**Kick-off memo: soft enteroscope**

Our gut-robotics group needs a soft robotic enteroscope: an air-driven worm on a tether, with its pneumatic box and a gamepad. Stiff scopes bunch up the small bowel and stop early. We will build ten systems a year for our own experiments in phantoms and animal bowel.

What it has to do:
- Travel 2 m into wet bowel at body temperature, 20 to 25 mm in bore, within an hour.
- At rest, measure no more than 20 mm across and 180 mm long.
- Hold 5 N along the bowel, and press on its wall with no more than 8 kPa.
- Turn its head 90° to any side and send video.
- Give 5 ml of drug from an enteral syringe (ISO 80369-3).
- Place a clip, or bring back a sample, of about 1 g. The clips come on single-use appliers for a 2.0 mm channel, and must be changed with the worm in place.
- Let go of the bowel within 5 s if power or controller fails, or if the operator strikes a stop.

At the bench:
- No luer or syringe may fit an air outlet, and the operator must not be able to swap air connections.
- Whatever can't be cleaned throughout may not go from one subject to the next. The change is made without tools and without opening the box.
- The box, with all that is fixed to it, stays within 300 x 300 x 200 mm, free leads and hoses apart. It runs from an isolated 12 V supply and draws 26 W.
- Students must see the plumbing and reach it.

Aim for 2,000 euros in parts for each system. The maker is a soft-robotics workshop with one technician for assembly and no money for cut metal moulds.

The designer's answer:

## What the bowel asks for

The worm has to grip a 25 mm bore and still slip through one of 20 mm. It needs three motions: grip, lengthen and bend. The 1 g payload is small: on a 100 mm lever it adds 0.01 N x 100 mm = 1 N mm. The lines and tools that pass through the worm matter more.

## One muscle between two anchors

The worm grips with its tail, lengthens, grips with its head, lets the tail go and shortens. One section does both the lengthening and the steering. It has four chambers: all four together stretch it, one or two bend it.

The alternative is a steering section of its own. The chosen worm has two 26 mm anchors, a 56 mm actuator and an 8.5 mm nose, with 30.5 mm of soft line sleeves behind, 147 mm in all. A second 56 mm section would make 203 mm. Cut down to fit the 180 allowed, it would have only 21 mm of chamber left for the stroke, and it would still need a fifth chamber line and valve.

## The actuator

The body is very soft silicone (Shore 00-50), 13.2 mm across, with 0.8 mm outer walls, 2 mm webs and a 4.6 mm bore. Two aramid threads, wound in opposite directions at 2.3 mm pitch, stop it swelling, so that pressure becomes length. A softer skin covers them.

The chambers are 44 mm long between their plugs. For a 14 mm stroke, body and skin need (65 mm² x 0.14 MPa + 24 mm² x 0.12 MPa) x 14/44 = 3.8 N. Air pushes over 4 x 30 mm², so 32 kPa will do. At the rail's 85 kPa the push is 10.2 N.

Bending is harder. One chamber gives 30 mm² x 0.085 MPa x 4.32 mm = 11.0 N mm. A clip catheter of 20 N mm² takes 20 x 1.57/44 = 0.7 N mm of that at 90°, and the rubber takes most of the rest. I estimate 73 kPa for the full bend, and 1 N mm / (30 mm² x 4.32 mm) = 8 kPa more with 1 g at the tip, 81 in all. A catheter of 40 N mm² would bring that to 86, more than the rail has.

The mould's chamber cores run the full length. The seats at both ends are therefore as wide as the chambers, 11.6 mm, and the cores draw out straight.

## Anchors that grip gently

Each anchor is a 0.6 mm silicone balloon on a firm core, under a green sleeve with sixty scales that point to the tail. Inflation lifts the scales. A smooth balloon alone would have only friction: I estimate 3 N on the wall, and 3 x 0.35 = 1 N of hold. The scales have to bring the rest.

A knitted net locks at 29 mm, so a balloon in open space stops growing. The sleeve's slits are ribs in its mould, which opens in four segments.

## Tools through a stretching body

Three 1.2 mm lines and a 2.4 mm working channel run up the bore to the head. They slide as the worm stretches, through a silicone wiper that shuts the tail. An open coil of 0.2 mm stainless wire keeps chamber air from closing the bore on them.

The channel has a 2.0 mm bore and ends in the nose, so a 1.7 mm clip is fed and replaced from outside. Camera and spray nozzle are bonded beside it. The camera's light is made in the video unit and arrives by fibre, which keeps heat out of the tip.

## Two pressures, seven valves

The chambers need 85 kPa, over ten times what the bowel wall may feel. One pump with a reducing regulator would leave a single fault between that pressure and the balloons. Each rail therefore has its own small diaphragm pump, regulator and fixed relief valve, at 90 and 10.5 kPa. The operator sets the balloons between 6 and 9 kPa.

Six three-way valves serve the six lines, and a seventh feeds the chamber rail. Without current each valve vents its line. A watchdog or the mushroom stop cuts their supply, so letting go needs no power. The balloon lines have a 1.0 mm bore instead of 0.8, to empty faster. A capillary ahead of each balloon valve lets a sensor read the flow, and so a leak.

Pumps and valves take 0.5 + 0.8 + 0.7 = 2.0 A, or 24 W, and the gamepad up to 2.5 W.

## One plug, one way round

Six luers would be cheap, but any drip line fits them and any two can be swapped. All six air lines end in one keyed plug at the back wall. Its socket has 1.0 mm holes in a flat floor, on which no luer holds. With the key wrong, the plug stays 8 mm out, and its nut, which reaches 6 mm over the thread when seated, ends 2 mm short of it. The syringe has its ENFit connector on a separate line.

Slits 0.5 mm wide can't be cleaned, so worm, tether and plug are one single-use set. The technician undoes one nut by hand and pulls the camera's plug.

## A clear box on two decks

The driver board is 200 x 158 mm. Pneumatics on a second plate of that size would need 400 mm beside it or 316 mm behind it, so the two are stacked on decks with 81 mm between them. Walls, decks and lid are laser-cut from 6 mm clear acrylic sheet: students see the hoses and reach them through windows. Folded metal would hide them. Fingers and tabs locate everything, the tabs with 0.4 mm of play in their slots, and four M3 screws close the corners.

Each channel passes a screwed adaptor in the front wall, where the technician can open and test it. From there its line turns back through the free corner of its octagonal hole and crosses to the rear socket. The thin-walled balloon lines turn on a 10 mm radius so that they don't kink. All six sit on like barbs, which an operator could swap, so a clear cover of the same sheet is screwed over them on two 35 mm spacers.

The gamepad is an opal acrylic face over a circuit board with two sticks, eight buttons and a bought processor module. A four-wire lead joins it to the box.

## Moulds, assembly and service

At ten a year, moulds printed in high-temperature resin are enough for the moulded silicone pieces. Boards are ordered; valves, pumps and fittings are catalogue parts.

The actuator body is wound first and the skin cast over it. Plugs, cores, balloons, nets and sleeves follow from the middle outward, with the lines threaded as each goes on; collar and nose close the ends. In the box, both decks are fitted out flat and set against the back wall, then the other walls close round them. The lid lifts off without a tool. The cover is cemented from five plates and screwed on last.

## Check against the brief

- **2 m of travel:** met by length; the shortest line, the channel, has 2.3 m behind the worm, so its port must stay within 0.3 m of the entry. **Within an hour:** to be tested. I reckon 2 x (4 s fill + 2.4 s vent + 0.5 s stroke) = 13.8 s a stride, and 143 strides take 33 minutes without slip.
- **Size at rest:** met, 16.7 mm across the scales and 147 mm long.
- **5 N hold:** missed on friction alone, which gives about 1 N. What the scales add is to be tested. They must bring 4 N; if they fall short, both anchors must be longer. That costs venting time, which allows at most (5 s - 0.1 s for the watchdog) / 3.6 s = 1.36 times the length, so with a hold under 3.7 N the scales must grip better too.
- **8 kPa on the wall:** missed at the nose, else to be tested; under an anchor I expect 5.4 kPa in a 20 mm bore and 6.9 at relief, when an 18 mm stricture would see about 8. The nose and the scales' tips may press harder. Blocked, a stroke can put 3.8 N on the nose's 167 mm², or 23 kPa; how the controller can feel this and stop must be worked out.
- **90° to any side:** to be tested, with a 1 g load at the tip and without; the loaded bend needs 73 + 8 = 81 of the rail's 85 kPa, a thin margin. **Video:** met by the 1.7 mm camera in the nose, whose lead runs to a USB video unit.
- **5 ml of drug:** met; one stroke of the 10 ml syringe gives 176.7 mm² x 57 mm = 10.1 ml. The line swallows 1.4 ml first, so a dose takes 6.4 ml, for which a 5 ml syringe would need a refill.
- **Clip, changed in place:** met by fit, 1.7 mm in a 2.0 mm bore; feeding it through over 2.4 m of bent channel is to be tested. **Sample:** met by fit, with single-use grasping forceps packed in each set, 1.7 mm across for the 2.0 mm bore and no stiffer than the clip's catheter; their feed and their grip on 1 g are to be tested.
- **Let go in 5 s:** to be tested; I expect 3.6 s from full size, and 0.1 s more for the watchdog if the controller fails. The filters and any longer anchors must share the 1.3 s left.
- **No luer on an air outlet:** met at the socket. **No swap:** met at the plug and, behind the screwed cover, on the front wall; missed inside the box. There the hoses must be tied to their barbs, and the lines' ends at the socket, which are too thin for ties, need a cover of their own. Room for the ties, and a way to fit that cover between the decks, must be worked out. **Clean change without tools:** missed once a balloon has leaked, else met by discarding the set.
- **Box:** met, 255 x 255 x 180 mm with stop, cover and plug.
- **Plumbing seen and within reach:** met by clear walls, windows 31 to 39 mm high and a loose lid; the front cover comes off by two screws.
- **12 V:** met by pumps and valves; the isolated adapter is bought separately. **26 W:** to be measured. Ratings add up to 26.5 W before lamps and losses, so the controller runs the balloon pump at a third of its speed.
- **2,000 euros:** not costed; the parts list must be priced before release. Printed moulds, one sheet thickness for the whole box and catalogue pneumatics serve it.

Two weak spots remain. Nothing solid ends the actuator's stroke, so pressure limits must. The balloon lines have no liquid trap, so after a leak alarm the plug comes off at once. By then fluid may be in the box, so the set's air lines need hydrophobic filters, at some cost in venting time. Their size must be worked out, since letting go leaves them 1.3 s at most.

The model that follows has no filters in the set's lines, no ties or cover on the air joints inside the box, and nothing that feels a blocked stroke; I can't release it without them, nor before hold, wall pressure, bend and letting go are tested and the parts list is priced.

design.py (build123d, millimetres) builds the pieces and their assembly, and ends with product, the parts list, where each made piece names the folder of its shop programs. Its other words: bodies: what moves as one, the first standing still; joins: how the copies of a body hold; joints: a tree, each at 0 in the pose drawn; holds_by: the pair that keeps a setting, or hand, or load; loose: taken away before the rest moves; flexible: thin and springy; stops: copies that meet at the end of a range; cables: drawn only; order: each copy with the way it comes from, and how far; show: about six seconds of the product at work; comes_out: pulls right out; flexes: a piece that bends as the hinge; slings: cloth or cord fast to two bodies; in_place: wound, tied or threaded where it sits; limbs: a latch, tab or flap that bends as part of its piece; yearly: how many are made in a year; spec: the ratings, loads, sizes and flows of such a product; turn: leaves its place by turning; drives: what moves each axis; tools: tool points with their payload. Part 1 of 3:

FILE: design.py
"""Robotic soft enteroscope system: an air-driven worm on its tether, the pneumatic box and the gamepad."""
import math

from build123d import *


UP = (Align.CENTER, Align.CENTER, Align.MIN)
DOWN = (Align.CENTER, Align.CENTER, Align.MAX)
CUT = Mode.SUBTRACT
LEFT, RIGHT, FRONT, REAR, BRANCH, OPPOSITE = (-1, 0, 0), (1, 0, 0), (0, -1, 0), (0, 1, 0), (0, 0, 1), (0, 0, -1)
BOND, BOND_LINE = 0.04, 0.1  # play of a bonded round seat, and the adhesive round a key
SNUG = 0.04  # interference of a bought plug in its header
SOFT_GRIP = 0.2  # interference of what is pushed into silicone
PIN_PITCH = 2.54

# ---- Worm: z runs forward from the rear face of the tail anchor, x is up
ANCHOR_L, MIDDLE_L, NOSE_L = 26, 56, 8.5
HEAD_AT = ANCHOR_L + MIDDLE_L
NOSE_AT = HEAD_AT + ANCHOR_L
WORM_AT, WORM_HEADING = (253.5, -4), 232
STROKE, BEND, TWIST, SCALE_LIFT, CLIP_REACH = 14, 90, 10, 50, 10
LINE_D = 1.2  # the camera's lead, and the Pebax lines: 0.8 in the bore for chambers and spray, and 1 for the balloons, which must empty quickly
EASY_BEND_R = 10  # on which the balloons' thin-walled lines turn back at the box and step aside in the head
CHANNEL_D, CHANNEL_BORE, CATHETER_D = 2.4, 2, 1.6  # an endoscope's 2.0 working channel, and the clip's catheter in it
BORE_D, LINER_WIRE, LINER_PITCH = 4.6, 0.2, 0.5  # the bore, and the stainless coil that lines it
LUMEN_D, LUMEN_R, PLUG_PORT_D, PEG_L = 1.5, 4.3, 1.3, 1.5
BODY_D, CHAMBER_D, HUB_D, WEB, WEB_FILLET = 13.2, 11.6, 6, 2, 0.5
CORE_IN, PLUG_L, KEY_L = 2.5, 1.5, 2  # each end of the actuator takes a core's end and a plug
SEAT_DEPTH = CORE_IN + PLUG_L
REAR_PLUG_AT, FRONT_PLUG_AT = ANCHOR_L + CORE_IN, HEAD_AT - CORE_IN
WIND_PITCH, WIND_TURNS, WIND_CLOCK = 2.3, 23, 45
GROOVE_DEPTH = 0.25  # for a 0.4 thread
WIND_FROM = (MIDDLE_L - WIND_TURNS * WIND_PITCH) / 2
SKIN_D, RIDGE_D, RIDGE_R, BAND_D = 14.3, 1.8, 6.4, 14.8
CORE_D, SPIGOT_L = CHAMBER_D - BOND, 1.5
CORE_L = REAR_PLUG_AT - SPIGOT_L
FEED_SLOT, FEED_AT, VENT_D = 9, 14, 1.8
HEAD_FEED, TAIL_FEED = 45, 225  # degrees round the worm
BALLOON_D, MEMBRANE, CUFF_L, NET_T, NET_FROM = 14.8, 0.6, 3.5, 0.2, 1.5
SLEEVE_D, SCALE_TIP_R, SCALE_ROOT_R = 15.8, 8.4, 7.8
SCALES_ROUND, SCALE_ROWS, SCALE_L, SCALE_W = 12, 5, 6.6, 4
SLIT, LIGAMENT = 0.5, 1.1  # the ligament is the clear rubber between two slits
NOSE_D = 14.6
NOSE_ROOM_D, NOSE_ROOM_L, TOOLS_AT = 7, 1, 2.3
TOOL_D, TOOL_L = 1.7, 5.5  # camera, nozzle and clip capsule
# radius in the bore, radius in the nose, and degrees from the head's air line; the clip's way is straight
TOOL_WAYS = {"camera": (1.35, 2.2, -60), "spray": (1.35, 2.2, 60), "clip": (0.75, 0.75, 180)}
COLLAR_D, COLLAR_END_D, COLLAR_L = 15.6, 13.4, 5
SEAT_L, WIPER_T, LINES_R = 2.5, 1, 4.9  # the sleeves' seat, and the circle on which the lines pass the wiper
TUBES, TUBE_D, TUBE_BORE, TUBE_L, TUBE_R, TUBE_FLARE = 8, 4, 2, 28, 5.25, 1.5

# ---- Box: the origin is its front left corner on the floor
BOX_W, BOX_D, BOX_H, SHEET = 220, 176, 174, 6
FINGER, PLAY = 22, 0.4
BASE_Z, DECK_Z, LID_Z = 16, 103, BOX_H - SHEET
DECK_TOP = DECK_Z + SHEET
TABS_X = [2 * FINGER * k for k in range(1, 5)]
TABS_Y = [2 * FINGER * k for k in range(1, 4)]
SCREW_Z = BOX_H / 2
M3_CLEAR, M3_FREE = 3.2, 3.4  # ISO 273: fine in the boards, medium in acrylic
NUT_WINDOW, NUT_AT = 13, 11
UPPER_WINDOW, LOWER_WINDOW, BACK_WINDOW = (114, 145), (50, 89), (116, 151)
WINDOW_X, WINDOW_Y = 44, 12
PORTS, PORT_X, PORT_PITCH, PORT_Z, PORT_AF = 8, 24.5, 20, 157, 16
FITTED_PORTS, ANGLED_PORT, TEED_PORT = (0, 1, 2, 3, 5, 6), 3, 6
PORT_CORNER, CRADLE_SPREAD = 225, 67.5  # degrees: the corner in which a fitting lies, and from there to its outer bonded flats
ADAPTOR_TURNS = {ANGLED_PORT: 85, TEED_PORT: 12}  # degrees from pointing to the right
FRONT_CUTOUTS = [(199, 145.5, 12, 7), (183, 158, 7, 8)]  # x, z, width, height
BACK_CUTOUTS = [(19, 152, 12, 7), (35, 160, 7, 8), (20, BOX_H, 13, 26)]
LID_FROM = 33
COVER_W, COVER_OUT, COVER_FLOOR, COVER_SCREWS = 193, 35, 148.5, [(11, 152), (176, 152)]  # over the lines on the front wall; x and z of its screws
GRID_D = 6
GRID = [(FINGER * i, FINGER * j) for i in range(1, 10) for j in range(2, 8)]
WIRE_SLOT_L, WIRE_SLOT_Y = 162, 14

# ---- What stands on the table behind the gamepad and left of the box
STOP_W, STOP_L, STOP_H, STOP_WALL, STOP_COVER_T, STOP_AHEAD = 32, 62, 34, 3, 2, 14  # its button stands so far ahead of the box
MUSHROOM_D, STOP_BODY_D, STOP_BODY_L = 29, 16, 22
STOP_SCREWS, STOP_THREAD_L, STOP_LEAD, STOP_LEAD_D = [(13, 8), (13, 28)], 8, (23, 28), 6  # y and z in the left wall
VIDEO_AT, VIDEO_W, VIDEO_L, VIDEO_H = (-20, 158), 28, 40, 14
CAMERA_PLUG = (10, 6, 18, 5)  # wide, high, long, and how far it goes in
SYRINGE_AT, SYRINGE_D, SYRINGE_BORE, DOSE_L, PISTON_L = (-22, 228), 17, 15, 57, 6  # 10 ml: a dose of 5, and what the line swallows
ENFIT_D, ENFIT_L, SPRAY_HUB_D, SPRAY_HUB_L = 5.5, 7, 11, 12
CHANNEL_PORT_AT, CHANNEL_PORT_TURN, CHANNEL_PORT_D, CHANNEL_PORT_L = (-53, 170), 40, 8, 20

# ---- Driver board: its own origin is the middle of the box
PCB = 1.6
BOARD_W, BOARD_D, SPACER_L = 200, 158, 28
BOARD_Z = BASE_Z + SHEET + SPACER_L
BOARD_HOLES = [(x, y) for x in (-93, 93) for y in (-73, 73)]
XH_PITCH, XH_W, XH_H, XH_FLOOR, PLUG_H = 2.5, 5.8, 7, 1.8, 9  # JST XH
PH_PITCH, PH_L, PH_W, PH_H, PH_WALL, PH_FLOOR, PH_PLUG_H, PH_HOLE = 2, 5.9, 4.5, 6, 0.5, 1.5, 6.5, 0.8  # JST PH, two poles
CHANNEL_PITCH = 13
HEADERS = [(-32 + CHANNEL_PITCH * k, -45) for k in range(10)]
LARGE_HEADERS, SMALL_HEADERS = HEADERS[:6], HEADERS[6:]
LAMP_COLOURS = ["blue", "yellow", "red", "green", "red", "yellow", "blue", "yellow", "blue"]
LAMPS = [(-19 + CHANNEL_PITCH * k, -67) for k in range(5)] + [(43 + CHANNEL_PITCH * k, -57) for k in range(4)]
SENSORS = [(FINGER * i, FINGER * j) for i, j in ((-1, -1), (-4, 0), (1, 0), (-1, 0), (0, 0), (2, 0))]  # under holes of the deck
SENSOR_W, SENSOR_H, SENSOR_ROWS = 10.4, 4, 7.62  # DIP-6
LINK_HEADER, STOP_HEADER = (-62, -60), (80, 12)
PIN_HOLE, PIN_D = 1, 0.6

# ---- Pneumatics
HOSE_D, RAIL_D, THIN_D = 4, 4.6, 2  # silicone, 2.5, 3 and 1 in the bore
WIRE_D, LINK_D = 1.4, 1
BARB_D, BARB_L, AIRWAY_D = 4, 6, 2
THIN_BARB, LINE_BARB = (1.5, 0.8), (1.1, 0.6, 3)  # across and bore for a thin hose, and with its length for a line of the tether
ORIFICE_D, ORIFICE_L, CAPILLARY_D, CAPILLARY_L = 0.2, 4, 0.25, 6
VALVE_W, VALVE_H, VALVE_L, VALVE_SHEET, COIL_D = 13, 15, 20, 1, 11.6
VALVE_HEAD_D, VALVE_HEAD_L, VALVE_FLANGE_T, VALVE_TIE_AT = 10, 10, 2, 7
# name: x and y of its tie, the way its head points, the way its side barb points
VALVES = {"down": (33, 44, REAR, RIGHT), "left": (165, 44, REAR, BRANCH), "up": (44, 99, RIGHT, BRANCH), "tail": (110, 77, RIGHT, BRANCH),
          "head": (110, 121, RIGHT, FRONT), "main": (132, 77, LEFT, FRONT)}
UNDER_DECK = ("head", "main")
CORNER_VALVE_AT, CORNER_VALVE_TURN, CORNER_VALVE_DIP = (203, 15, 134), 40, 35  # the right chamber's valve, by the root of its vent tube
CLEAT_W, CLEAT_AT = 10, 10  # the upright to which that valve is bonded
CHAMBERS, ANCHORS = ("up", "right", "down", "left"), ("tail", "head")
CHANNELS = dict(zip(("tail", "up", "down", "left", "right", "head"), FITTED_PORTS))  # in the order of ports and sensors
SMALL_MOTOR, SMALL_HEAD, SMALL_PUMP_AT = (27.7, 38), (30, 28), (146, 121)  # across, long; x, y of the motor's face
LARGE_MOTOR, LARGE_HEAD, LARGE_PUMP_AT = (37, 50), (37, 26), (55, 93)
SEAM_W, SEAM_DEPTH, FLUX_RING_AT, GASKET_AT = 0.5, 0.3, 7, 21  # the pumps' seams, from the motor's face
NOZZLE_R, INLINE_D, FILTER_L, CHECK_L = 6, 10, 6, 8
STUB_D, STUB_BORE, STUB_L = 6, 3, 2 * BARB_L
RESERVOIR_D, RESERVOIR_L, RESERVOIR_WALL, RESERVOIR_AT = 28, 26, 1.5, (77, 154)
REGULATOR_D, REGULATOR_L, REGULATOR_BARB_AT, KNOB_D, KNOB_L = 16, 18, 5.5, 13, 8
REGULATORS_AT = [(143, 154), (33, 132)]  # the chambers' on the upper deck, the balloons' under it
TIE_W, TIE_T, TIE_HEAD_H, TIE_REACH = 2.5, 1, 3.5, 8.3
ARM_L, WYE_ARM_L, WYE_ANGLE = 10, 12, 25
ARM_BORE, HUB_ROOM = 2.4, 3  # inside a tee, wye or elbow
CHAMBER_THREAD, BALLOON_THREAD = (5, 0.8), (6, 1)  # ISO 261, M5 and M6, so that no balloon's adaptor enters a chamber's fitting
STUD_L, TAPPED_L, SHOULDER_D, SHOULDER_T, ADAPTOR_AF = 4.5, 5, 7.8, 1.2, 5
RECESS_D, RECESS_L = 8, 3.6
FITTING_AF, FITTING_L, FITTING_OUT, FITTING_NECK_L = 12, 10, 4, 1
FITTING_BARB_AT = FITTING_L - FITTING_OUT + FITTING_NECK_L
ADAPTOR_D, ADAPTOR_L, ADAPTOR_ARM_L, ADAPTOR_SKEW, SIDE_PORT_L = 5.6, 8.5, 10, 55, 13
CAP_D, CAP_L = 10, 8
TAPE_T, BAND_L = 0.3, 11
TAPE_PLAY = 0.4  # a wrap of tape is drawn straight, with room for the bend of its hose
# The corners of each torn-off leaf: out from the hose, and along it
FLAG_LEAF, TORN_LEAF = [(0, -5), (6, -4.5), (7, 5.5), (0, 5)], [(0, -5.5), (6, -7), (6.5, 0), (7.5, 2.5), (3, 5.5), (0, 5.5)]
WIDE_LEAF = [(0, -5), (7, -5), (13, -1), (12, 10), (6, 6), (0, 5)]
MARKER_W = 2.5
TEES = {"front": ((97, 25, 114), -7, -1, -65), "left": ((69, 70, 120), 62, -3, -96), "rear": ((79, 123, 129), -80, 0, -84),
        "rail": ((134, 47, 95), -53, -4, -92), "balloons": ((141, 95, 86), -26, 35, -61)}
SENSOR_TEES = {"tail": ((71, 25, 83), 133, -30, 68), "up": ((55, 80, 143), -84, 17, 102), "left": ((145, 19, 141), -143, 13, 101),
               "right": ((108, 41, 147), -51, 14, -95), "head": ((132, 63, 86), -53, -4, -107)}
WYE, RAIL_ELBOW = ((140, 12, 115), 179, 44, 99), ((165, 14, 117), 165, -5, 180)

# ---- The tether's keyed six-way coupling in the back wall: z points out of the box, x up to the key
SOCKET_AT, SOCKET_LUG, LINES_HOLE = (BOX_W / 2, 86), 32, (BOX_W / 2, 7 * FINGER)  # x and z in the wall; its lines come down by this hole of the deck
SOCKET_D, SOCKET_PITCH, SOCKET_FLAT, SOCKET_OUT = 18, 1, 8.2, 12  # M18 x 1 with one flat
SOCKET_BORE, SOCKET_DEPTH, SOCKET_KEY_W, SOCKET_KEY_H = 14, 8, 2, 1.2
COUPLING_D, COUPLING_RIM, COUPLING_PLAY, COUPLING_LEAD_IN = 22, 2, 0.2, 0.5  # flange and nuts across; flange, collar and lip thick
SOCKET_NUT_T, PLUG_NUT_ON = 4, 6
WAYS_R, WAY_D = 4.2, 1  # the circle of the six air ways, and their bore
SEAL_BORE, SEAL_CORD, SEAL_SEAT, SEAL_GROOVE_W = 1.5, 1, 0.75, 4  # O-ring 1.5 x 1, and the depth and width of the groove in which all six lie
SEAL_SPIGOT_D, SEAL_LEAD_IN = SEAL_BORE + SOFT_GRIP, 0.1
PLUG_COLLAR_D, PLUG_SHELL_D, PLUG_NOSE_L, PLUG_ROOM_D, PLUG_ROOM_L = 16.6, 14.4, 8.5, 10, 11
GRIP_D, GRIP_BORE, GRIP_L, GRIP_AT = 12, 3.5, 12, PLUG_NOSE_L + PLUG_ROOM_L  # strain relief of the six air lines, half of it in the plug

# ---- Gamepad: x to the right, y from the front screws to the rear, z = 0 on the face
PAD_AT, PAD_TURN = (71, -91), 32
FACE_T, FACE_GAP, FACE_CORNER = 3, 4, 4
FACE_HALF = [(19.5, 23.5), (27, -7.5), (65.5, -7.5), (65.5, 60), (57, 90.5), (17.5, 90.5), (17.5, 43.5)]
PAD_BOARD_HALF = [(20, 22), (29.5, -8.5), (62.5, -8.5), (62.5, 59), (55, 86)]
FRONT_SCREW, REAR_SCREW = (54, 0), (48, 78.5)
FRONT_LEG_L, HEX_AF = 30, 5.5
REAR_LEG_L = 18
PAD_SCREWS = [(side * x, y) for x, y in (FRONT_SCREW, REAR_SCREW) for side in (-1, 1)]
BUTTON_AT, BUTTON_R, BUTTON_D, BUTTON_H, SWITCH_H = (40, 59), 10, 4.8, 11, 3.5
BUTTONS = [(side * BUTTON_AT[0] + dx * BUTTON_R, BUTTON_AT[1] + dy * BUTTON_R) for side in (-1, 1) for dx, dy in ((0, 1), (1, 0), (0, -1), (-1, 0))]
BUTTON_PINS = [(x, y) for x in (-3.25, 3.25) for y in (-2.25, 2.25)]
STICKS = [(-41, 24), (41, 24)]
STICK_W, STICK_H, STICK_CAP_D, STICK_HOLE = 16, 3.6, 12.8, 9
STICK_SEAM, ENGRAVED_W, ENGRAVED_DEPTH = 15, 0.15, 0.3  # the square seam round each stick is engraved
STICK_PINS = [(x, y) for x in (-3.81, -1.27, 1.27, 3.81) for y in (-6.5,)]
MODULE_AT, MODULE_W, MODULE_L, SOCKET_H = (0, 67.5), 17.8, 35.6, 8.5
MODULE_PINS = [(side * 3 * PIN_PITCH, (6.5 - k) * PIN_PITCH) for side in (-1, 1) for k in range(14)]
BREAKOUT_HOLES = [(side * column * PIN_PITCH, MODULE_AT[1] + (6.5 - k) * PIN_PITCH) for side in (-1, 1) for column in (5, 6) for k in range(14)]
PAD_HEADER = (-26, 80)  # under the board
LINK_BUNDLE_D, LINK_TIE_Z = 2.3, -12  # the link, a little squeezed, is tied to the rear left leg
CLAMP_W, CLAMP_T, CLAMP_REACH = 10, 0.8, 8  # and clamped under a screw of the driver board
STOP_TIE_Z = 34  # the stop's lead is tied to the rear left spacer
CLAMP_LOOP, LINK_BESIDE = (CLAMP_REACH, CLAMP_T + LINK_BUNDLE_D / 2), (HEX_AF + LINK_BUNDLE_D) / 2


# ================================================================ Worm
def tube(d, bore, length):
    with BuildPart() as part:
        with BuildSketch():
            Circle(d / 2)
            Circle(bore / 2, mode=CUT)
        extrude(amount=length)
    return part.part


def strand(radius, section, turns, lefthand=False, lead_in=0.0):
    """A section swept along the winding's helix, which crosses +x at z = 0."""
    path = Edge.make_helix(WIND_PITCH, WIND_PITCH * turns, radius, lefthand=lefthand)
    path = path.rotate(Axis.Z, (360 if lefthand else -360) * lead_in).translate((0, 0, -WIND_PITCH * lead_in))
    start = path @ 0
    with BuildPart() as swept:
        with BuildSketch(Plane(start, x_dir=(-start.X, -start.Y, 0), z_dir=path % 0)):
            add(section)
        sweep(path=path, is_frenet=True)
    return swept.part


# The soft thread beds into a V-groove of the body, and the skin covers its other half; it is drawn square
THREAD_SECTION, RIDGE_SECTION = RegularPolygon(GROOVE_DEPTH, 4), Circle(RIDGE_D / 2)


def make_winding(lefthand=False):
    """It ends a tenth of a turn inside its groove."""
    return strand(BODY_D / 2, THREAD_SECTION, WIND_TURNS - 0.2, lefthand, lead_in=0.4)


def grooved_turn(d, bore, ridged=False):
    """One pitch of a tube with a groove for each thread, and a ridge over each if it is ridged."""
    groove, ridge = strand(BODY_D / 2, THREAD_SECTION, 0.6, lead_in=0.05), strand(RIDGE_R, RIDGE_SECTION, 0.6, lead_in=0.05)
    with BuildPart() as turn:
        Cylinder(d / 2, 3 * WIND_PITCH, rotation=(0, 0, -90))
        if ridged:
            add(ridge)
        Cylinder(bore / 2, 6 * WIND_PITCH, rotation=(0, 0, -90), mode=CUT)
        add(groove, mode=CUT)
        Box(20, 10, WIND_PITCH / 2, align=(Align.CENTER, Align.MIN, Align.MIN), mode=Mode.INTERSECT)
        mirror(about=Plane.XZ)
        mirror(about=Plane.XY)
    return turn.part


TURNS = [(0, 0, WIND_FROM + (k + 0.5) * WIND_PITCH) for k in range(WIND_TURNS)]
PLAIN_ENDS = [(0, 0, 0), (0, 0, MIDDLE_L - WIND_FROM)]


def chamber_outlines(inset=0.0):
    """The four sectors between hub, wall and webs; the webs lie along x and y."""
    with BuildSketch() as chambers:
        Circle(CHAMBER_D / 2 - inset)
        Circle(HUB_D / 2 + inset, mode=CUT)
        for angle in (0, 90):
            Rectangle(BODY_D, WEB + 2 * inset, rotation=angle, mode=CUT)
        fillet(chambers.vertices().filter_by(lambda v: abs(v.Y) > WEB / 4), WEB_FILLET - inset)
    return chambers.sketch


def make_actuator_body():
    """Four sector chambers round a bore for the head's lines, a seat at each end, and grooves that space the threads."""
    turn = grooved_turn(BODY_D, BORE_D)
    with BuildPart() as body:
        with Locations(*TURNS):
            add(turn)
        with Locations(*PLAIN_ENDS):
            add(tube(BODY_D, BORE_D, WIND_FROM))
        extrude(chamber_outlines(), amount=MIDDLE_L, mode=CUT)
        with Locations((0, 0, 0), (0, 0, MIDDLE_L - SEAT_DEPTH)):
            Cylinder(CHAMBER_D / 2, SEAT_DEPTH, align=UP, mode=CUT)
    return body.part


def make_actuator_skin():
    """Cast over the wound body: ridged, with a plain band at each end."""
    ridged, band = grooved_turn(SKIN_D, BODY_D, ridged=True), grooved_turn(BAND_D, BODY_D)
    with BuildPart() as skin:
        with Locations(*TURNS[1:-1]):
            add(ridged)
        with Locations(TURNS[0], TURNS[-1]):
            add(band)
        with Locations(*PLAIN_ENDS):
            add(tube(BAND_D, BODY_D, WIND_FROM))
    return skin.part


def peg(z):
    """Adds the peg that clocks a plug or the nose to its anchor core."""
    with Locations((LUMEN_R, 0, z)):
        Cylinder((LUMEN_D - BOND) / 2, PEG_L, align=DOWN)


def end_plug(ports):
    """A key fills the end of each chamber, so that every web is lapped on both faces."""
    with BuildPart() as plug:
        add(tube(CORE_D, BORE_D, PLUG_L))
        extrude(Pos(0, 0, PLUG_L) * chamber_outlines(BOND_LINE), amount=KEY_L)
        peg(0)
        if ports:
            with PolarLocations(LUMEN_R, 4, start_angle=45):
                Hole(PLUG_PORT_D / 2)
    return plug.part


def make_front_plug():
    return end_plug(ports=False)


def make_rear_plug():
    """The chambers' four lines pass right through it and are bonded in its ports, so that no air crosses the seam to the core."""
    return end_plug(ports=True)


def make_anchor_core():
    """Firm core: four lumens for the chambers' lines, the bore, and a fifth lumen that opens under the balloon."""
    with BuildPart() as core:
        with BuildSketch():
            Circle(CORE_D / 2)
            Circle(BORE_D / 2, mode=CUT)
            with PolarLocations(LUMEN_R, 4, start_angle=45):
                Circle(LUMEN_D / 2, mode=CUT)
        extrude(amount=CORE_L)
        # Three of these slots ease the head's lines into the tail's bore. In the head, the air line steps out through the fourth, whose end takes the plug's peg.
        with BuildSketch():
            with PolarLocations(LUMEN_R / 2, 4):
                SlotCenterToCenter(LUMEN_R, LUMEN_D)
        extrude(amount=FEED_SLOT, mode=CUT)
        with Locations((LUMEN_R, 0, 0)):
            Cylinder(LUMEN_D / 2, FEED_AT + 1, align=UP, mode=CUT)
        with Locations((LUMEN_R, 0, CORE_L)):
            Hole(LUMEN_D / 2, PEG_L + 0.5)
        with Locations(Plane.YZ.offset(LUMEN_R) * Pos(0, FEED_AT)):
            Cylinder(VENT_D / 2, CORE_D / 2, align=UP, mode=CUT)
    return core.part


def make_balloon():
    """Two thick cuffs, and a shallow bed for the net."""
    cuff_r, outer_r, bed_r = CHAMBER_D / 2, BALLOON_D / 2, BALLOON_D / 2 - NET_T
    inner_r = bed_r - MEMBRANE
    with BuildPart() as balloon:
        with BuildSketch(Plane.XZ):
            Polygon((cuff_r, 0), (outer_r, 0), (outer_r, NET_FROM), (bed_r, NET_FROM), (bed_r, ANCHOR_L / 2), (inner_r, ANCHOR_L / 2),
                    (inner_r, CUFF_L + inner_r - cuff_r), (cuff_r, CUFF_L), align=None)
        revolve(axis=Axis.Z)
        mirror(about=Plane.XY.offset(ANCHOR_L / 2))
    return balloon.part


def make_balloon_net():
    """It opens freely until its stitches lock: the anchor then grows no more, and the net, not the sleeve, bears the pressure."""
    return tube(BALLOON_D, BALLOON_D - 2 * NET_T, ANCHOR_L - 2 * NET_FROM)


def scale_places():
    """The face of each scale: staggered rows, its x toward the tip, which is raised and points to the tail."""
    rise = SCALE_TIP_R - SCALE_ROOT_R
    face = Plane(((SCALE_TIP_R + SCALE_ROOT_R) / 2, 0, 0), x_dir=(rise, 0, -SCALE_L), z_dir=(SCALE_L, 0, rise)).location
    return [Pos(0, 0, ANCHOR_L / 2 + (row - SCALE_ROWS // 2) * SCALE_L / 2) * Rot(0, 0, (k + row % 2 / 2) * 360 / SCALES_ROUND) * face
            for row in range(SCALE_ROWS) for k in range(SCALES_ROUND)]


def kirigami_slit():
    """The V that frees a scale's tip; its round ends stop short of the next V by a ligament."""
    edge, slant = math.hypot(SCALE_L / 2, SCALE_W / 2), math.degrees(math.atan2(SCALE_W, SCALE_L))
    arm_l = edge - LIGAMENT - SLIT
    with BuildPart() as slit:
        with BuildSketch(Plane.XY.offset(-2)):
            for side in (-1, 1):
                with Locations(Location((SCALE_L / 2, 0), 180 + side * slant) * Pos(arm_l / 2, 0)):
                    SlotCenterToCenter(arm_l, SLIT)
        extrude(amount=3)
    return slit.part


def kirigami_scale():
    x, y = 0.9 * SCALE_L / 2, 0.9 * SCALE_W / 2
    with BuildPart() as plate:
        with BuildSketch():
            Polygon((x, 0), (0, y), (-x, 0), (0, -y), align=None)
        extrude(amount=-0.75)
    return plate.part


def make_kirigami_sleeve():
    plate, slit = kirigami_scale(), kirigami_slit()
    with BuildPart() as sleeve:
        Cylinder(SLEEVE_D / 2, ANCHOR_L, align=UP)
        fillet(sleeve.edges().filter_by(GeomType.CIRCLE), 0.3)
        with Locations(*scale_places()):
            add(plate)
        Cylinder(BALLOON_D / 2, ANCHOR_L, align=UP, mode=CUT)
        with Locations(*scale_places()):
            add(slit, mode=CUT)
    return sleeve.part


def tool_places():
    return {name: Rot(0, 0, angle) * Pos(r, 0, TOOLS_AT) for name, (_, r, angle) in TOOL_WAYS.items()}


def make_nose():
    """A dome on a spigot, with seats for camera and nozzle, and a socket in which the working channel meets a port of its own bore.
    The room behind them is filled with adhesive, which seals the camera and holds all three lines."""
    places = tool_places()
    with BuildPart() as nose:
        with BuildSketch(Plane.XZ):
            with BuildLine():
                Polyline((0, NOSE_L), (0, -SPIGOT_L), (CORE_D / 2, -SPIGOT_L), (CORE_D / 2, 0), (NOSE_D / 2, 0))
                Spline((NOSE_D / 2, 0), (5, 5.8), (0, NOSE_L), tangents=((-0.1, 1), (-1, 0)))
            make_face()
        revolve(axis=Axis.Z)
        peg(-SPIGOT_L)
        with Locations((0, 0, -SPIGOT_L)):
            Cylinder(NOSE_ROOM_D / 2, SPIGOT_L + NOSE_ROOM_L, align=UP, mode=CUT)
        with Locations(places["camera"], places["spray"]):
            Hole((TOOL_D + BOND) / 2)
        with Locations(places["clip"]):
            Hole(CHANNEL_BORE / 2)
            Cylinder((CHANNEL_D + BOND) / 2, TOOLS_AT, align=DOWN, mode=CUT)
    return nose.part


def sleeve_seat(play=0.0):
    with BuildSketch() as outline:
        Circle(LINES_R + LINE_D + play)
        with PolarLocations(TUBE_R, TUBES):
            Circle(TUBE_D / 2 + play)
    return outline.sketch


def make_collar():
    """A short ring that seats the wiper, runs out between the ends of the tube sleeves, and leads their lines into the tail core."""
    mouth_r, ledge = LUMEN_R + LUMEN_D / 2, SEAT_L + WIPER_T - COLLAR_L
    with BuildPart() as collar:
        Cylinder(CORE_D / 2, SPIGOT_L, align=UP)
        Cylinder(COLLAR_D / 2, COLLAR_L - SEAT_L, align=DOWN)
        with Locations((0, 0, -COLLAR_L)):
            Cone(COLLAR_END_D / 2, COLLAR_D / 2, SEAT_L, align=UP)
        extrude(Pos(0, 0, -COLLAR_L) * sleeve_seat(BOND / 2), amount=SEAT_L + WIPER_T, mode=CUT)
        with Locations((0, 0, ledge)):
            Cone(LINES_R + LINE_D / 2, mouth_r, -ledge, align=UP, mode=CUT)
        Hole(mouth_r)
    return collar.part


def make_wiper():
    """It shuts the worm's rear: every line passes a hole that is tight on it, and those that slide are greased."""
    with BuildPart() as wiper:
        with BuildSketch():
            add(sleeve_seat())
            with PolarLocations(LINES_R, TUBES):
                Circle((LINE_D - SOFT_GRIP) / 2, mode=CUT)
            Circle((CHANNEL_D - SOFT_GRIP) / 2, mode=CUT)
        extrude(amount=WIPER_T)
    return wiper.part


def make_tube_sleeve():
    return tube(TUBE_D, TUBE_BORE, TUBE_L)


def make_camera():
    with BuildPart() as camera:
        Cylinder(TOOL_D / 2, TOOL_L, align=UP)
        with Locations((0, 0, TOOL_L)):
            Cylinder(0.4, 0.2, align=UP)  # lens, between the ends of two light fibres
    return camera.part


def make_spray_nozzle():
    with BuildPart() as nozzle:
        Cylinder(TOOL_D / 2, TOOL_L, align=UP)
        Hole(0.15)
        Cylinder(0.4, TOOL_L - 0.5, align=UP, mode=CUT)
    return nozzle.part


def make_tissue_clip():
    """Drawn back into its port, jaws shut."""
    with BuildPart() as clip:
        Cylinder(TOOL_D / 2, TOOL_L, align=UP)
        with BuildSketch(Plane.XZ):
            Polygon((0.1, TOOL_L), (-0.1, TOOL_L), (-0.55, TOOL_L - 0.6), (0, TOOL_L / 2), (0.55, TOOL_L - 0.6), align=None)
        extrude(amount=TOOL_D, both=True, mode=CUT)
    return clip.part


def make_clip_handle():
    """Thumb ring, shaft and finger spool; it lies along x."""
    with BuildPart() as handle:
        Torus(9, 1.5)
        with Locations(Plane.YZ.offset(9)):
            Cylinder(2.5, 60, align=UP)
        with Locations((40, 0, 0)):
            Box(14, 16, 8)
        fillet(handle.edges().filter_by(Axis.Z).filter_by(lambda e: e.length > 7), 3)
    return handle.part


# ================================================================ The tether's near ends
def make_channel_port():
    """The hand holds this valve and feeds the catheter through it; its rubber gland keeps the catheter where it is put."""
    with BuildPart() as valve:
        Cylinder(CHANNEL_PORT_D / 2, CHANNEL_PORT_L / 2, align=UP)
        Cylinder(CHANNEL_D, CHANNEL_PORT_L, align=UP)
        with Locations((0, 0, CHANNEL_PORT_L)):
            Hole((CHANNEL_D + BOND) / 2, BARB_L)
        with Locations(Rot(180, 0, 0)):
            CounterSinkHole(CHANNEL_BORE / 2, CHANNEL_BORE, depth=CHANNEL_PORT_L)
    return valve.part


def make_syringe_barrel():
    """Its tip is a female ENFit (ISO 80369-3), so that no air outlet fits the spray line; the piston's room begins at z = 0."""
    length = DOSE_L + PISTON_L + 1
    with BuildPart() as barrel:
        with Locations((0, 0, -1)):
            Cylinder(SYRINGE_D / 2, length + 1, align=UP)
            Cylinder(4, ENFIT_L, align=DOWN)
        with BuildSketch(Plane.XY.offset(length)):
            SlotOverall(SYRINGE_D + 10, SYRINGE_D - 1)
        extrude(amount=-1.5)
        Cylinder(SYRINGE_BORE / 2, length - 1, align=UP, mode=CUT)
        Cylinder(SYRINGE_BORE / 2 - 0.4, length, align=UP, mode=CUT)  # leaves the lip that keeps the piston in
        with Locations((0, 0, -1)):
            Cylinder(ENFIT_D / 2, ENFIT_L, align=DOWN, mode=CUT)
        Hole(1)
    return barrel.part


def make_syringe_plunger():
    length = DOSE_L + PISTON_L + 8
    with BuildPart() as plunger:
        Cylinder(SYRINGE_BORE / 2 - 0.02, PISTON_L, align=UP)
        for turn in (45, -45):
            Box(SYRINGE_BORE - 1.5, 1, length, rotation=(0, 0, turn), align=UP)
        with Locations((0, 0, length)):
            Cylinder(SYRINGE_D / 2 - 0.5, 1.5, align=UP)
    return plunger.part


def make_spray_hub():
    """Male ENFit; the spray line is bonded in its socket."""
    with BuildPart() as hub:
        Cylinder(SPRAY_HUB_D / 2, ENFIT_L + 1, align=UP)
        Cylinder(2, SPRAY_HUB_L, align=UP)
        add(tube(SPRAY_HUB_D - 2, ENFIT_D + SNUG, ENFIT_L - 0.5), mode=CUT)
        Hole(LINE_D / 2)
    return hub.part


def make_video_unit():
    """It clocks and decodes the camera, lights its fibres and sends the picture to a computer; the camera's socket is at y = 0."""
    width, height, _, depth = CAMERA_PLUG
    with BuildPart() as unit:
        Box(VIDEO_W, VIDEO_L, VIDEO_H, align=(Align.CENTER, Align.MAX, Align.CENTER))
        fillet(unit.edges().filter_by(Axis.Y), 3)
        Box(width - 2, 2 * depth, height - 2, mode=CUT)
        with Locations((0, -VIDEO_L, 0)):
            Box(8.4, 13, 2.6, mode=CUT)  # USB-C
    return unit.part


def make_camera_plug():
    width, height, length, depth = CAMERA_PLUG
    with BuildPart() as plug:
        Box(width, length, height, align=(Align.CENTER, Align.MIN, Align.CENTER))
        fillet(plug.edges().filter_by(Axis.Y), 2)
        Box(width - 2 + SNUG, depth, height - 2 + SNUG, align=(Align.CENTER, Align.MAX, Align.CENTER))
    return plug.part


# ================================================================ Box
def opening(x0, x1, z0, z1):
    with Locations((x0, z0)):
        Rectangle(x1 - x0, z1 - z0, align=Align.MIN, mode=CUT)


def cutout(x, z, width, height):
    opening(x - width / 2, x + width / 2, z - height / 2, z + height / 2)


def wall_joints(length, tabs, corner_notches, lid_notches=True):
    """Cuts the corner fingers, the decks' slots and the lid's notches into the wall that is being sketched."""
    for x in (0, length):
        for z, height in corner_notches:
            cutout(x, z, 2 * SHEET, height + PLAY)
    for x in tabs:
        for z in (BASE_Z, DECK_Z, LID_Z)[:2 + lid_notches]:
            opening(x - (FINGER + PLAY) / 2, x + (FINGER + PLAY) / 2, z, z + SHEET + PLAY)


def nut_window():
    """A window for an M3 nut, and the screw's way to it from an edge at x = 0."""
    opening(NUT_AT, NUT_AT + NUT_WINDOW, -NUT_WINDOW / 2, NUT_WINDOW / 2)
    opening(-1, NUT_AT + 1, -M3_FREE / 2, M3_FREE / 2)


def port_outline(fitted):
    """An octagon. Behind a fitting, two more of its sides come in to the collar, and cradle it with the corner's two"""
    with BuildSketch() as outline:
        RegularPolygon(PORT_AF / 2, 8, major_radius=False)
        if fitted:
            with Locations(*[Location((-PORT_DROP, -PORT_DROP), PORT_CORNER + side * CRADLE_SPREAD) * Pos(FITTING_AF / 2 + BOND_LINE, 0) for side in (-1, 1)]):
                Rectangle(PORT_AF, PORT_AF, align=(Align.MIN, Align.CENTER), mode=CUT)
    return outline.sketch


def long_wall_outline(upper_window, cutouts, ports=0):
    octagons = [port_outline(k in FITTED_PORTS) for k in range(ports)]
    with BuildSketch() as outline:
        Rectangle(BOX_W, BOX_H, align=Align.MIN)
        wall_joints(BOX_W, TABS_X, [(SCREW_Z + 2 * FINGER * k, FINGER) for k in (-1, 0, 1)])
        for window in (LOWER_WINDOW, upper_window):
            opening(WINDOW_X, BOX_W - WINDOW_X, *window)
        with Locations((0, SCREW_Z), Location((BOX_W, SCREW_Z), 180)):
            nut_window()
        for place in cutouts:
            cutout(*place)
        for k, octagon in enumerate(octagons):
            with Locations((PORT_X + k * PORT_PITCH, PORT_Z)):
                add(octagon, mode=CUT)
    return outline.sketch


def side_wall_outline(lid_notches, lead_hole=None):
    end = SCREW_Z - 2.5 * FINGER
    with BuildSketch() as outline:
        Rectangle(BOX_D, BOX_H, align=Align.MIN)
        wall_joints(BOX_D, TABS_Y, [(0, 2 * end), (SCREW_Z - FINGER, FINGER), (SCREW_Z + FINGER, FINGER), (BOX_H, 2 * end)], lid_notches)
        for window in (LOWER_WINDOW, UPPER_WINDOW):
            opening(WINDOW_Y, BOX_D - WINDOW_Y, *window)
        if lead_hole:
            with Locations(lead_hole):
                Circle(STOP_LEAD_D / 2, mode=CUT)
    return outline.sketch


def panel(outline, holes=()):
    with BuildPart() as part:
        extrude(outline, amount=SHEET)
        if holes:
            with Locations(*holes):
                Hole(M3_FREE / 2)
    return part.part


FRONT_HOLES = [(BOX_W / 2, z + SHEET / 2) for z in (BASE_Z, LID_Z)]
BACK_HOLES = FRONT_HOLES[1:]
RIGHT_HOLES = [(SHEET / 2, SCREW_Z), (BOX_D - SHEET / 2, SCREW_Z)]
LEFT_HOLES = [*RIGHT_HOLES, (BOX_D / 2, LID_Z + SHEET / 2), *STOP_SCREWS]
BASE_HOLES = [(BOX_W / 2 + x, BOX_D / 2 + y) for x, y in BOARD_HOLES]


def make_front_wall():
    return panel(long_wall_outline(UPPER_WINDOW, FRONT_CUTOUTS, PORTS), [*FRONT_HOLES, *COVER_SCREWS])


def socket_outline(play=0.0):
    """The flat, at +x, keeps the socket's key on top."""
    with BuildSketch() as outline:
        Circle((SOCKET_D + play) / 2)
        with Locations((SOCKET_FLAT + play / 2, 0)):
            Rectangle(SOCKET_D, SOCKET_D, align=(Align.MIN, Align.CENTER), mode=CUT)
    return outline.sketch


def make_back_wall():
    """A lug hangs into the lower window and carries the tether's socket"""
    wall, hole = long_wall_outline(BACK_WINDOW, BACK_CUTOUTS), socket_outline(COUPLING_PLAY)
    with BuildSketch() as outline:
        add(wall)
        with Locations(SOCKET_AT):
            RectangleRounded(SOCKET_LUG, SOCKET_LUG, SHEET)
        fillet(outline.vertices().sort_by_distance((SOCKET_AT[0], LOWER_WINDOW[1]))[:2], SHEET / 2)
        with Locations(Location(SOCKET_AT, 90)):
            add(hole, mode=CUT)
    return panel(outline.sketch, BACK_HOLES)


def make_right_wall():
    return panel(side_wall_outline(True), RIGHT_HOLES)


def make_left_wall():
    return panel(side_wall_outline(False, STOP_LEAD), LEFT_HOLES)


def make_cover_face():
    """With its rails and ends it shuts in the lines on the front wall, so that no one swaps them without a screwdriver."""
    height = BOX_H - COVER_FLOOR + 2 * SHEET
    return panel(Pos(0, COVER_FLOOR - SHEET) * Rectangle(COVER_W, height, align=Align.MIN), COVER_SCREWS)


def make_cover_rail():
    """It ends just short of the wall, so that the lid lifts past it."""
    return panel(Rectangle(COVER_W, COVER_OUT - PLAY, align=Align.MIN))


def make_cover_end():
    return panel(Rectangle(COVER_OUT - PLAY, BOX_H - COVER_FLOOR, align=Align.MIN))


def tabs():
    with Locations(*[(x, y) for x in TABS_X for y in (SHEET / 2, BOX_D - SHEET / 2)]):
        Rectangle(FINGER, SHEET)
    with Locations(*[(x, y) for y in TABS_Y for x in (SHEET / 2, BOX_W - SHEET / 2)]):
        Rectangle(SHEET, FINGER)


def make_deck():
    """Base and upper deck alike: a grid of holes for ties and hoses, and a slot for the wires."""
    with BuildSketch() as outline:
        with Locations((BOX_W / 2, BOX_D / 2)):
            Rectangle(BOX_W - 2 * SHEET, BOX_D - 2 * SHEET)
        tabs()
        cutout(BOX_W / 2, WIRE_SLOT_Y, WIRE_SLOT_L, GRID_D)
        with Locations(*GRID):
            Circle(GRID_D / 2, mode=CUT)
    return panel(outline.sketch, BASE_HOLES)


def make_lid():
    """It leaves a strip open along the left wall."""
    with BuildSketch() as outline:
        with Locations((BOX_W / 2, BOX_D / 2)):
            Rectangle(BOX_W - 2 * SHEET - PLAY, BOX_D - 2 * SHEET - PLAY)
        with Locations(*[(x, BOX_D / 2) for x in TABS_X]):
            Rectangle(FINGER, BOX_D)
        with Locations(*[(BOX_W - SHEET, y) for y in TABS_Y]):
            Rectangle(2 * SHEET, FINGER)
        opening(0, LID_FROM, 0, BOX_D)
        for y in TABS_Y:
            cutout(LID_FROM, y, 2 * SHEET, FINGER)
        with Locations(Location((BOX_W / 2, 0), 90), Location((BOX_W / 2, BOX_D), -90), Location((BOX_W, BOX_D / 2), 180)):
            nut_window()
    return panel(outline.sketch)

def make_valve_cleat():
    """An offcut of the sheet, cemented upright on the upper deck; its top follows the slope of the corner valve. x = 0 is under the vent's root."""
    dip = math.radians(CORNER_VALVE_DIP)
    height = CORNER_VALVE_AT[2] - DECK_TOP + (VALVE_W / 2 - VALVE_SHEET) / math.cos(dip)
    near, far = CLEAT_AT - CLEAT_W / 2, CLEAT_AT + CLEAT_W / 2
    with BuildSketch() as outline:
        Polygon((near, 0), (far, 0), *[(x, height - x * math.tan(dip)) for x in (far, near)], align=None)
        fillet(outline.vertices().sort_by(Axis.Y)[-2:], 1)
    return panel(outline.sketch)


# ================================================================ Boards and their parts
def row(count, pitch=XH_PITCH):
    return [((k - (count - 1) / 2) * pitch, 0) for k in range(count)]


def at_each(places, pins):
    return [(x + dx, y + dy) for x, y in places for dx, dy in pins]


SENSOR_PINS = [(x, side * SENSOR_ROWS / 2) for side in (-1, 1) for x, _ in row(3, PIN_PITCH)]


def make_driver_board():
    with BuildPart() as board:
        with BuildSketch():
            RectangleRounded(BOARD_W, BOARD_D, 1)
            with Locations(*BOARD_HOLES):
                Circle(M3_CLEAR / 2, mode=CUT)
            with Locations(*at_each([*LARGE_HEADERS, STOP_HEADER], row(2)), *at_each([LINK_HEADER], row(4)),
                           *at_each(LAMPS, row(2, PIN_PITCH)), *at_each(SENSORS, SENSOR_PINS)):
                Circle(PIN_HOLE / 2, mode=CUT)
            with Locations(*at_each(SMALL_HEADERS, row(2, PH_PITCH))):
                Circle(PH_HOLE / 2, mode=CUT)
        extrude(amount=PCB)
    return board.part


def both_sides(half):
    return [*half, *[(-x, y) for x, y in reversed(half)]]


def make_gamepad_board():
    with BuildPart() as board:
        with BuildSketch():
            Polygon(*both_sides(PAD_BOARD_HALF), align=None)
            with Locations(*PAD_SCREWS):
                Circle(M3_CLEAR / 2, mode=CUT)
            with Locations(*at_each(BUTTONS, BUTTON_PINS), *at_each(STICKS, STICK_PINS), *at_each([MODULE_AT], MODULE_PINS),
                           *at_each([PAD_HEADER], row(4)), *BREAKOUT_HOLES):
                Circle(PIN_HOLE / 2, mode=CUT)
        extrude(amount=PCB)
    return board.part


def make_gamepad_face():
    with BuildSketch() as outline:
        Polygon(*both_sides(FACE_HALF), align=None)
        fillet(outline.vertices(), FACE_CORNER)
        for places, d in ((PAD_SCREWS, M3_FREE), (BUTTONS, BUTTON_D + 1), (STICKS, STICK_HOLE)):
            with Locations(*places):
                Circle(d / 2, mode=CUT)
    with BuildPart() as face:
        extrude(outline.sketch, amount=FACE_T)
        with BuildSketch(Plane.XY.offset(FACE_T)), Locations(*STICKS):
            Rectangle(STICK_SEAM + ENGRAVED_W, STICK_SEAM + ENGRAVED_W)
            Rectangle(STICK_SEAM - ENGRAVED_W, STICK_SEAM - ENGRAVED_W, mode=CUT)
        extrude(amount=-ENGRAVED_DEPTH, mode=CUT)
    return face.part


def leads(places):
    """Adds a part's pins, through the board on which it stands."""
    with Locations(*places):
        Cylinder(PIN_D / 2, PCB + 1, align=DOWN)


def header(poles):
    length = (poles + 1) * XH_PITCH
    with BuildPart() as part:
        Box(length, XH_W, XH_H, align=UP)
        with Locations((0, 0, XH_FLOOR)):
            Box(length - 1.6, XH_W - 1.6, XH_H, align=UP, mode=CUT)
        with Locations((0, -XH_W / 2, XH_FLOOR + 1.5)):
            Box(1.6, 2, XH_H, align=UP, mode=CUT)  # keyway
        leads(row(poles))
    return part.part


def plug(poles):
    length = (poles + 1) * XH_PITCH
    with BuildPart() as part:
        Box(length - 1.6 + SNUG, XH_W - 1.6 + SNUG, PLUG_H, align=UP)
        with Locations((0, 0, PLUG_H)):
            Box(length + 0.5, XH_W - 1.6, 1, align=DOWN)  # grip
        with Locations((0, 0.8 - XH_W / 2, 2)):
            Box(1.4, 1.2, PLUG_H - 2, align=UP)  # key
    return part.part


def make_small_header():
    """Its keyway is at the rear."""
    with BuildPart() as part:
        Box(PH_L, PH_W, PH_H, align=UP)
        with Locations((0, 0, PH_FLOOR)):
            Box(PH_L - 2 * PH_WALL, PH_W - 2 * PH_WALL, PH_H, align=UP, mode=CUT)
        with Locations((0, PH_W / 2, PH_FLOOR)):
            Box(1.2, 2, PH_H, align=UP, mode=CUT)  # keyway
        leads(row(2, PH_PITCH))
    return part.part


def make_small_plug():
    with BuildPart() as part:
        Box(PH_L - 2 * PH_WALL + SNUG, PH_W - 2 * PH_WALL + SNUG, PH_PLUG_H, align=UP)
        with Locations((0, 0, PH_PLUG_H)):
            Box(PH_L, PH_W, PH_FLOOR + PH_PLUG_H - PH_H - 0.2, align=DOWN)  # grip
        with Locations((0, PH_W / 2 - PH_WALL, 1)):
            Box(1, 0.8, PH_PLUG_H - 1, align=UP)  # key
    return part.part


def make_lamp():
    with BuildPart() as lamp:
        Cylinder(2.5, 8.6, align=UP)
        fillet(lamp.edges().sort_by(Axis.Z)[-1], 2.4)
        Cylinder(2.9, 1, align=UP)
        leads(row(2, PIN_PITCH))
    return lamp.part


def barb(place, d=BARB_D, bore=AIRWAY_D, length=BARB_L):
    """Adds a hose barb that stands on place, along its z."""
    with Locations(place):
        Cylinder(0.4 * d, length / 2, align=UP)
        with Locations((0, 0, length / 2)):
            Cone(d / 2, 0.4 * d, length / 2, align=UP)
        Cylinder(bore / 2, length, align=UP, mode=CUT)


def make_pressure_sensor():
    with BuildPart() as sensor:
        Box(SENSOR_W, SENSOR_W, SENSOR_H, align=UP)
        barb(Pos(0, 0, SENSOR_H), *THIN_BARB)
        leads(SENSOR_PINS)
    return sensor.part


def make_button_switch():
    with BuildPart() as switch:
        Box(7.4, 6, SWITCH_H, align=UP)
        leads(BUTTON_PINS)
    return switch.part


def make_button():
    with BuildPart() as button:
        Cylinder(BUTTON_D / 2, BUTTON_H - SWITCH_H, align=UP)
        fillet(button.edges().sort_by(Axis.Z)[-1], 0.6)
    return button.part


def make_stick_base():
    with BuildPart() as base:
        with BuildSketch():
            RectangleRounded(STICK_W, STICK_W, 2)
        extrude(amount=STICK_H)
        leads(STICK_PINS)
    return base.part


def make_stick_cap():
    stem = FACE_GAP + FACE_T + 1.5 - STICK_H
    with BuildPart() as cap:
        Cylinder(2, stem, align=UP)
        with Locations((0, 0, stem)):
            Cylinder(STICK_CAP_D / 2, 3.2, align=UP)
        fillet(cap.edges().sort_by(Axis.Z)[-1], 1)
    return cap.part


def make_processor_socket():
    with BuildPart() as socket:
        Box(MODULE_W, MODULE_L, SOCKET_H, align=UP)
        with Locations((0, PIN_PITCH, 0)):
            Box(MODULE_W - 2 * PIN_PITCH, MODULE_L, SOCKET_H, align=UP, mode=CUT)
        with Locations(*[(x, y, SOCKET_H) for x, y in MODULE_PINS]):
            Cylinder(PIN_D / 2, 5, align=DOWN, mode=CUT)
        leads(MODULE_PINS)
    return socket.part


def make_processor_board():
    small_parts = [(4.5, -9, 3.2, 2.5), (4.5, -13, 1.6, 3), (-4, -9, 2, 2), (-4, -12.5, 2, 3), (4, 9, 3, 3), (-2, 8.5, 1, 2), (-4.5, 11, 2, 1)]
    with BuildPart() as board:
        Box(MODULE_W, MODULE_L, PCB, align=UP)
        with Locations(*MODULE_PINS):
            Cylinder(PIN_D / 2, 5, align=DOWN)
            with Locations((0, 0, PCB)):
                Cone(0.9, 0.3, 0.9, align=UP)  # solder
        for x, y, width, length in small_parts:
            with Locations((x, y, PCB)):
                Box(width, length, 0.9, align=UP)
        with Locations((0, -12.5, PCB)):  # reset button
            Box(3.2, 4.2, 1.6, align=UP)
            Cylinder(1.1, 2.5, align=UP)
        with Locations(*at_each([(0, MODULE_PINS[-1][1])], row(5, PIN_PITCH))):
            Hole(PIN_HOLE / 2)
    return board.part


def make_processor_chip():
    with BuildPart() as chip:
        Box(11, 11, 1.4, align=UP)
        chamfer(chip.edges().group_by(Axis.Z)[-1], 0.4)
    return chip.part


def make_processor_usb():
    """Micro-B socket, its mouth toward +y."""
    with BuildPart() as usb:
        Box(7.5, 5.6, 2.6, align=UP)
        fillet(usb.edges().filter_by(Axis.Y).group_by(Axis.Z)[-1], 0.6)
        with Locations((0, 1, 0.4)):
            Box(6.9, 5.6, 1.8, align=UP, mode=CUT)
        with Locations((-2.2, 1, 2), (2.2, 1, 2)):
            Box(0.9, 1.2, 1, align=UP, mode=CUT)
    return usb.part


def on_stop_flank(y, z, depth=0):
    """A point of the left wall, in the stop case's coordinates."""
    return STOP_W / 2 - depth, y + STOP_AHEAD, z


def stop_outline(inset=0):
    """About the button's axis."""
    return Pos(0, (STOP_L - STOP_W) / 2) * RectangleRounded(STOP_W - 2 * inset, STOP_L - 2 * inset, 4 - inset)


STOP_OUTLINE, STOP_ROOM = stop_outline(), stop_outline(STOP_WALL)


def make_stop_case():
    """It stands on the table, so that a blow on the button goes into the table, and two screws hold its flank to the box's left wall.
    The lead passes straight through flank and wall."""
    inserts = [Plane(on_stop_flank(*screw), z_dir=(1, 0, 0)) for screw in STOP_SCREWS]
    with BuildPart() as case:
        extrude(STOP_OUTLINE, amount=STOP_H - STOP_COVER_T)
        extrude(Pos(0, 0, STOP_WALL) * STOP_ROOM, amount=STOP_H, mode=CUT)
        with Locations(*inserts):
            Cylinder(3.5, STOP_THREAD_L + 1, align=DOWN)
            Cylinder(1.5, STOP_THREAD_L, align=DOWN, mode=CUT)  # M3
        with Locations(Plane(on_stop_flank(*STOP_LEAD), z_dir=(1, 0, 0))):
            Hole(STOP_LEAD_D / 2, STOP_WALL)
    return case.part


def make_stop_cover():
    with BuildPart() as cover:
        extrude(STOP_OUTLINE, amount=-STOP_COVER_T)
        Hole(STOP_BODY_D / 2)
    return cover.part


def make_stop_switch():
    """The mushroom latches down and is freed by a twist."""
    with BuildPart() as switch:
        with Locations((0, 0, 9)):
            Cylinder(MUSHROOM_D / 2, 8, align=UP)
        fillet(switch.edges().sort_by(Axis.Z)[-1], 5)
        Cylinder(9.5, 4, align=UP)
        Cylinder(6.5, 9, align=UP)
        Cylinder(STOP_BODY_D / 2, STOP_BODY_L, align=DOWN)
    return switch.part


# ================================================================ Pneumatics
def make_valve_frame():
    """Steel yoke and vent tube of a three-way valve; its axis is z, and the head sits on z = 0."""
    with BuildPart() as frame:
        Box(VALVE_W, VALVE_H, VALVE_L, align=DOWN)
        fillet(frame.edges().filter_by(Axis.X).group_by(Axis.Z)[0], 1.5)
        with Locations((0, 0, -VALVE_SHEET)):
            Box(VALVE_W, VALVE_H - 2 * VALVE_SHEET, VALVE_L - 2 * VALVE_SHEET, align=DOWN, mode=CUT)
        with Locations((0, 0, -VALVE_L)):
            Cylinder(1.5, 7, align=DOWN)
        Hole(0.9)
    return frame.part


def make_valve_coil():
    with BuildPart() as coil:
        with Locations((0, 0, -VALVE_SHEET)):
            Cylinder(COIL_D / 2, VALVE_L - 2 * VALVE_SHEET, align=DOWN)
        with Locations((-COIL_D / 2, 0, 4 - VALVE_L)):
            Box(2.4, 4, 3)  # the leads leave here
        Hole(0.9)
    return coil.part


SIDE_BARB, END_BARB = Plane((0, VALVE_HEAD_D / 2 - 0.5, VALVE_HEAD_L / 2), z_dir=(0, 1, 0)).location, Pos(0, 0, VALVE_HEAD_L)


def make_valve_head():
    """The side barb is the common port and takes the line; the supply goes on the end barb. Without current the plunger
    shuts the end barb, and the line is open to the frame's vent tube."""
    with BuildPart() as head:
        with BuildSketch():
            RectangleRounded(VALVE_W, VALVE_W, 1)
        extrude(amount=VALVE_FLANGE_T)
        Cylinder(VALVE_HEAD_D / 2, VALVE_HEAD_L, align=UP)
        barb(END_BARB)
        barb(SIDE_BARB)
        Hole(0.9)
        with Locations(SIDE_BARB):
            Cylinder(0.7, VALVE_HEAD_D / 2, align=DOWN, mode=CUT)
    return head.part


def make_orifice():
    """Pressed into a chamber valve's side barb, it turns the valve's pulses into a steady pressure, which the sensor behind it reads."""
    with BuildPart() as orifice:
        Cylinder((AIRWAY_D + SNUG) / 2, ORIFICE_L, align=UP)
        with Locations((0, 0, ORIFICE_L)):
            CounterBoreHole(ORIFICE_D / 2, 0.6, ORIFICE_L - 0.5)
    return orifice.part


def make_restrictor():
    """Pressed into a balloon valve's end barb, it limits the flow, and the sensor behind it reads that flow as a drop. Venting doesn't pass it."""
    return tube(AIRWAY_D + SNUG, CAPILLARY_D, CAPILLARY_L)


def pump_motor(d, length):
    """The can stands behind z = 0, with the seams of its flux ring and its end cap, and on this the bearing boss, vents and two tags."""
    with BuildPart() as motor:
        Cylinder(d / 2, length, align=DOWN)
        fillet(motor.edges().sort_by(Axis.Z)[0], 1.2)
        with Locations((0, 0, -FLUX_RING_AT), (0, 0, 3 - length)):
            add(tube(d + 1, d - 2 * SEAM_DEPTH, SEAM_W), mode=CUT)
        with Locations((0, 0, -length)):
            Cylinder(d / 6, 3, align=DOWN)
            Cylinder(1.2, 4, align=DOWN)
            with PolarLocations(d / 3, 2):
                Box(0.5, 3, 4, align=DOWN)
            with PolarLocations(d / 3, 4, start_angle=45):
                Cylinder(1.2, 2, align=UP, mode=CUT)
    return motor.part


def pump_head(d, length, corner):
    """Crank housing and valve cover, with the diaphragm's seam between them."""
    with BuildPart() as head:
        with BuildSketch():
            RectangleRounded(d, d, corner)
        extrude(amount=length)
        with BuildSketch(Plane.XY.offset(GASKET_AT)):
            Rectangle(d + 1, d + 1)
            RectangleRounded(d - 2 * SEAM_DEPTH, d - 2 * SEAM_DEPTH, corner - SEAM_DEPTH, mode=CUT)
        extrude(amount=2 * SEAM_W, mode=CUT)
        for side in (-1, 1):
            barb(Pos(side * NOZZLE_R, 0, length))
    return head.part


def make_hose_stub():
    """Joins a pump's nozzle to its filter or its check valve."""
    return tube(STUB_D, STUB_BORE, STUB_L)


def inline(length, outlet):
    """A capsule with a barb toward the pump."""
    with BuildPart() as capsule:
        Cylinder(INLINE_D / 2, length, align=UP)
        chamfer(capsule.edges().filter_by(GeomType.CIRCLE), 1)
        barb(Rot(180, 0, 0))
        if outlet:
            barb(Pos(0, 0, length))
            with Locations(Plane((0, 0, length / 2), z_dir=(0, 1, 0))):
                Cylinder(2.5, INLINE_D / 2 + 3, align=UP)  # relief cap
        Hole(AIRWAY_D / 2)
    return capsule.part


def make_tether_grip():
    """Its bore is tight on the six air lines, so that they don't kink or pull at their bonds in the plug. It is thrown away with them."""
    return tube(GRIP_D, GRIP_BORE, GRIP_L)


RESERVOIR_IN, RESERVOIR_OUT = (Pos(0, side * NOZZLE_R, RESERVOIR_L / 2 - 1) for side in (-1, 1))
REGULATOR_IN = Plane((0, REGULATOR_D / 2 - 0.5, -REGULATOR_BARB_AT), z_dir=(0, 1, 0)).location


def make_reservoir():
    with BuildPart() as reservoir:
        with BuildSketch(Plane.XZ):
            RectangleRounded(RESERVOIR_D, RESERVOIR_L, 4)
            offset(amount=-RESERVOIR_WALL, mode=CUT)
            split(bisect_by=Plane.YZ)
        revolve(axis=Axis.Z)
        barb(RESERVOIR_IN)
        barb(RESERVOIR_OUT)
        with Locations(RESERVOIR_IN, RESERVOIR_OUT):
            Hole(AIRWAY_D / 2, RESERVOIR_WALL)
    return reservoir.part
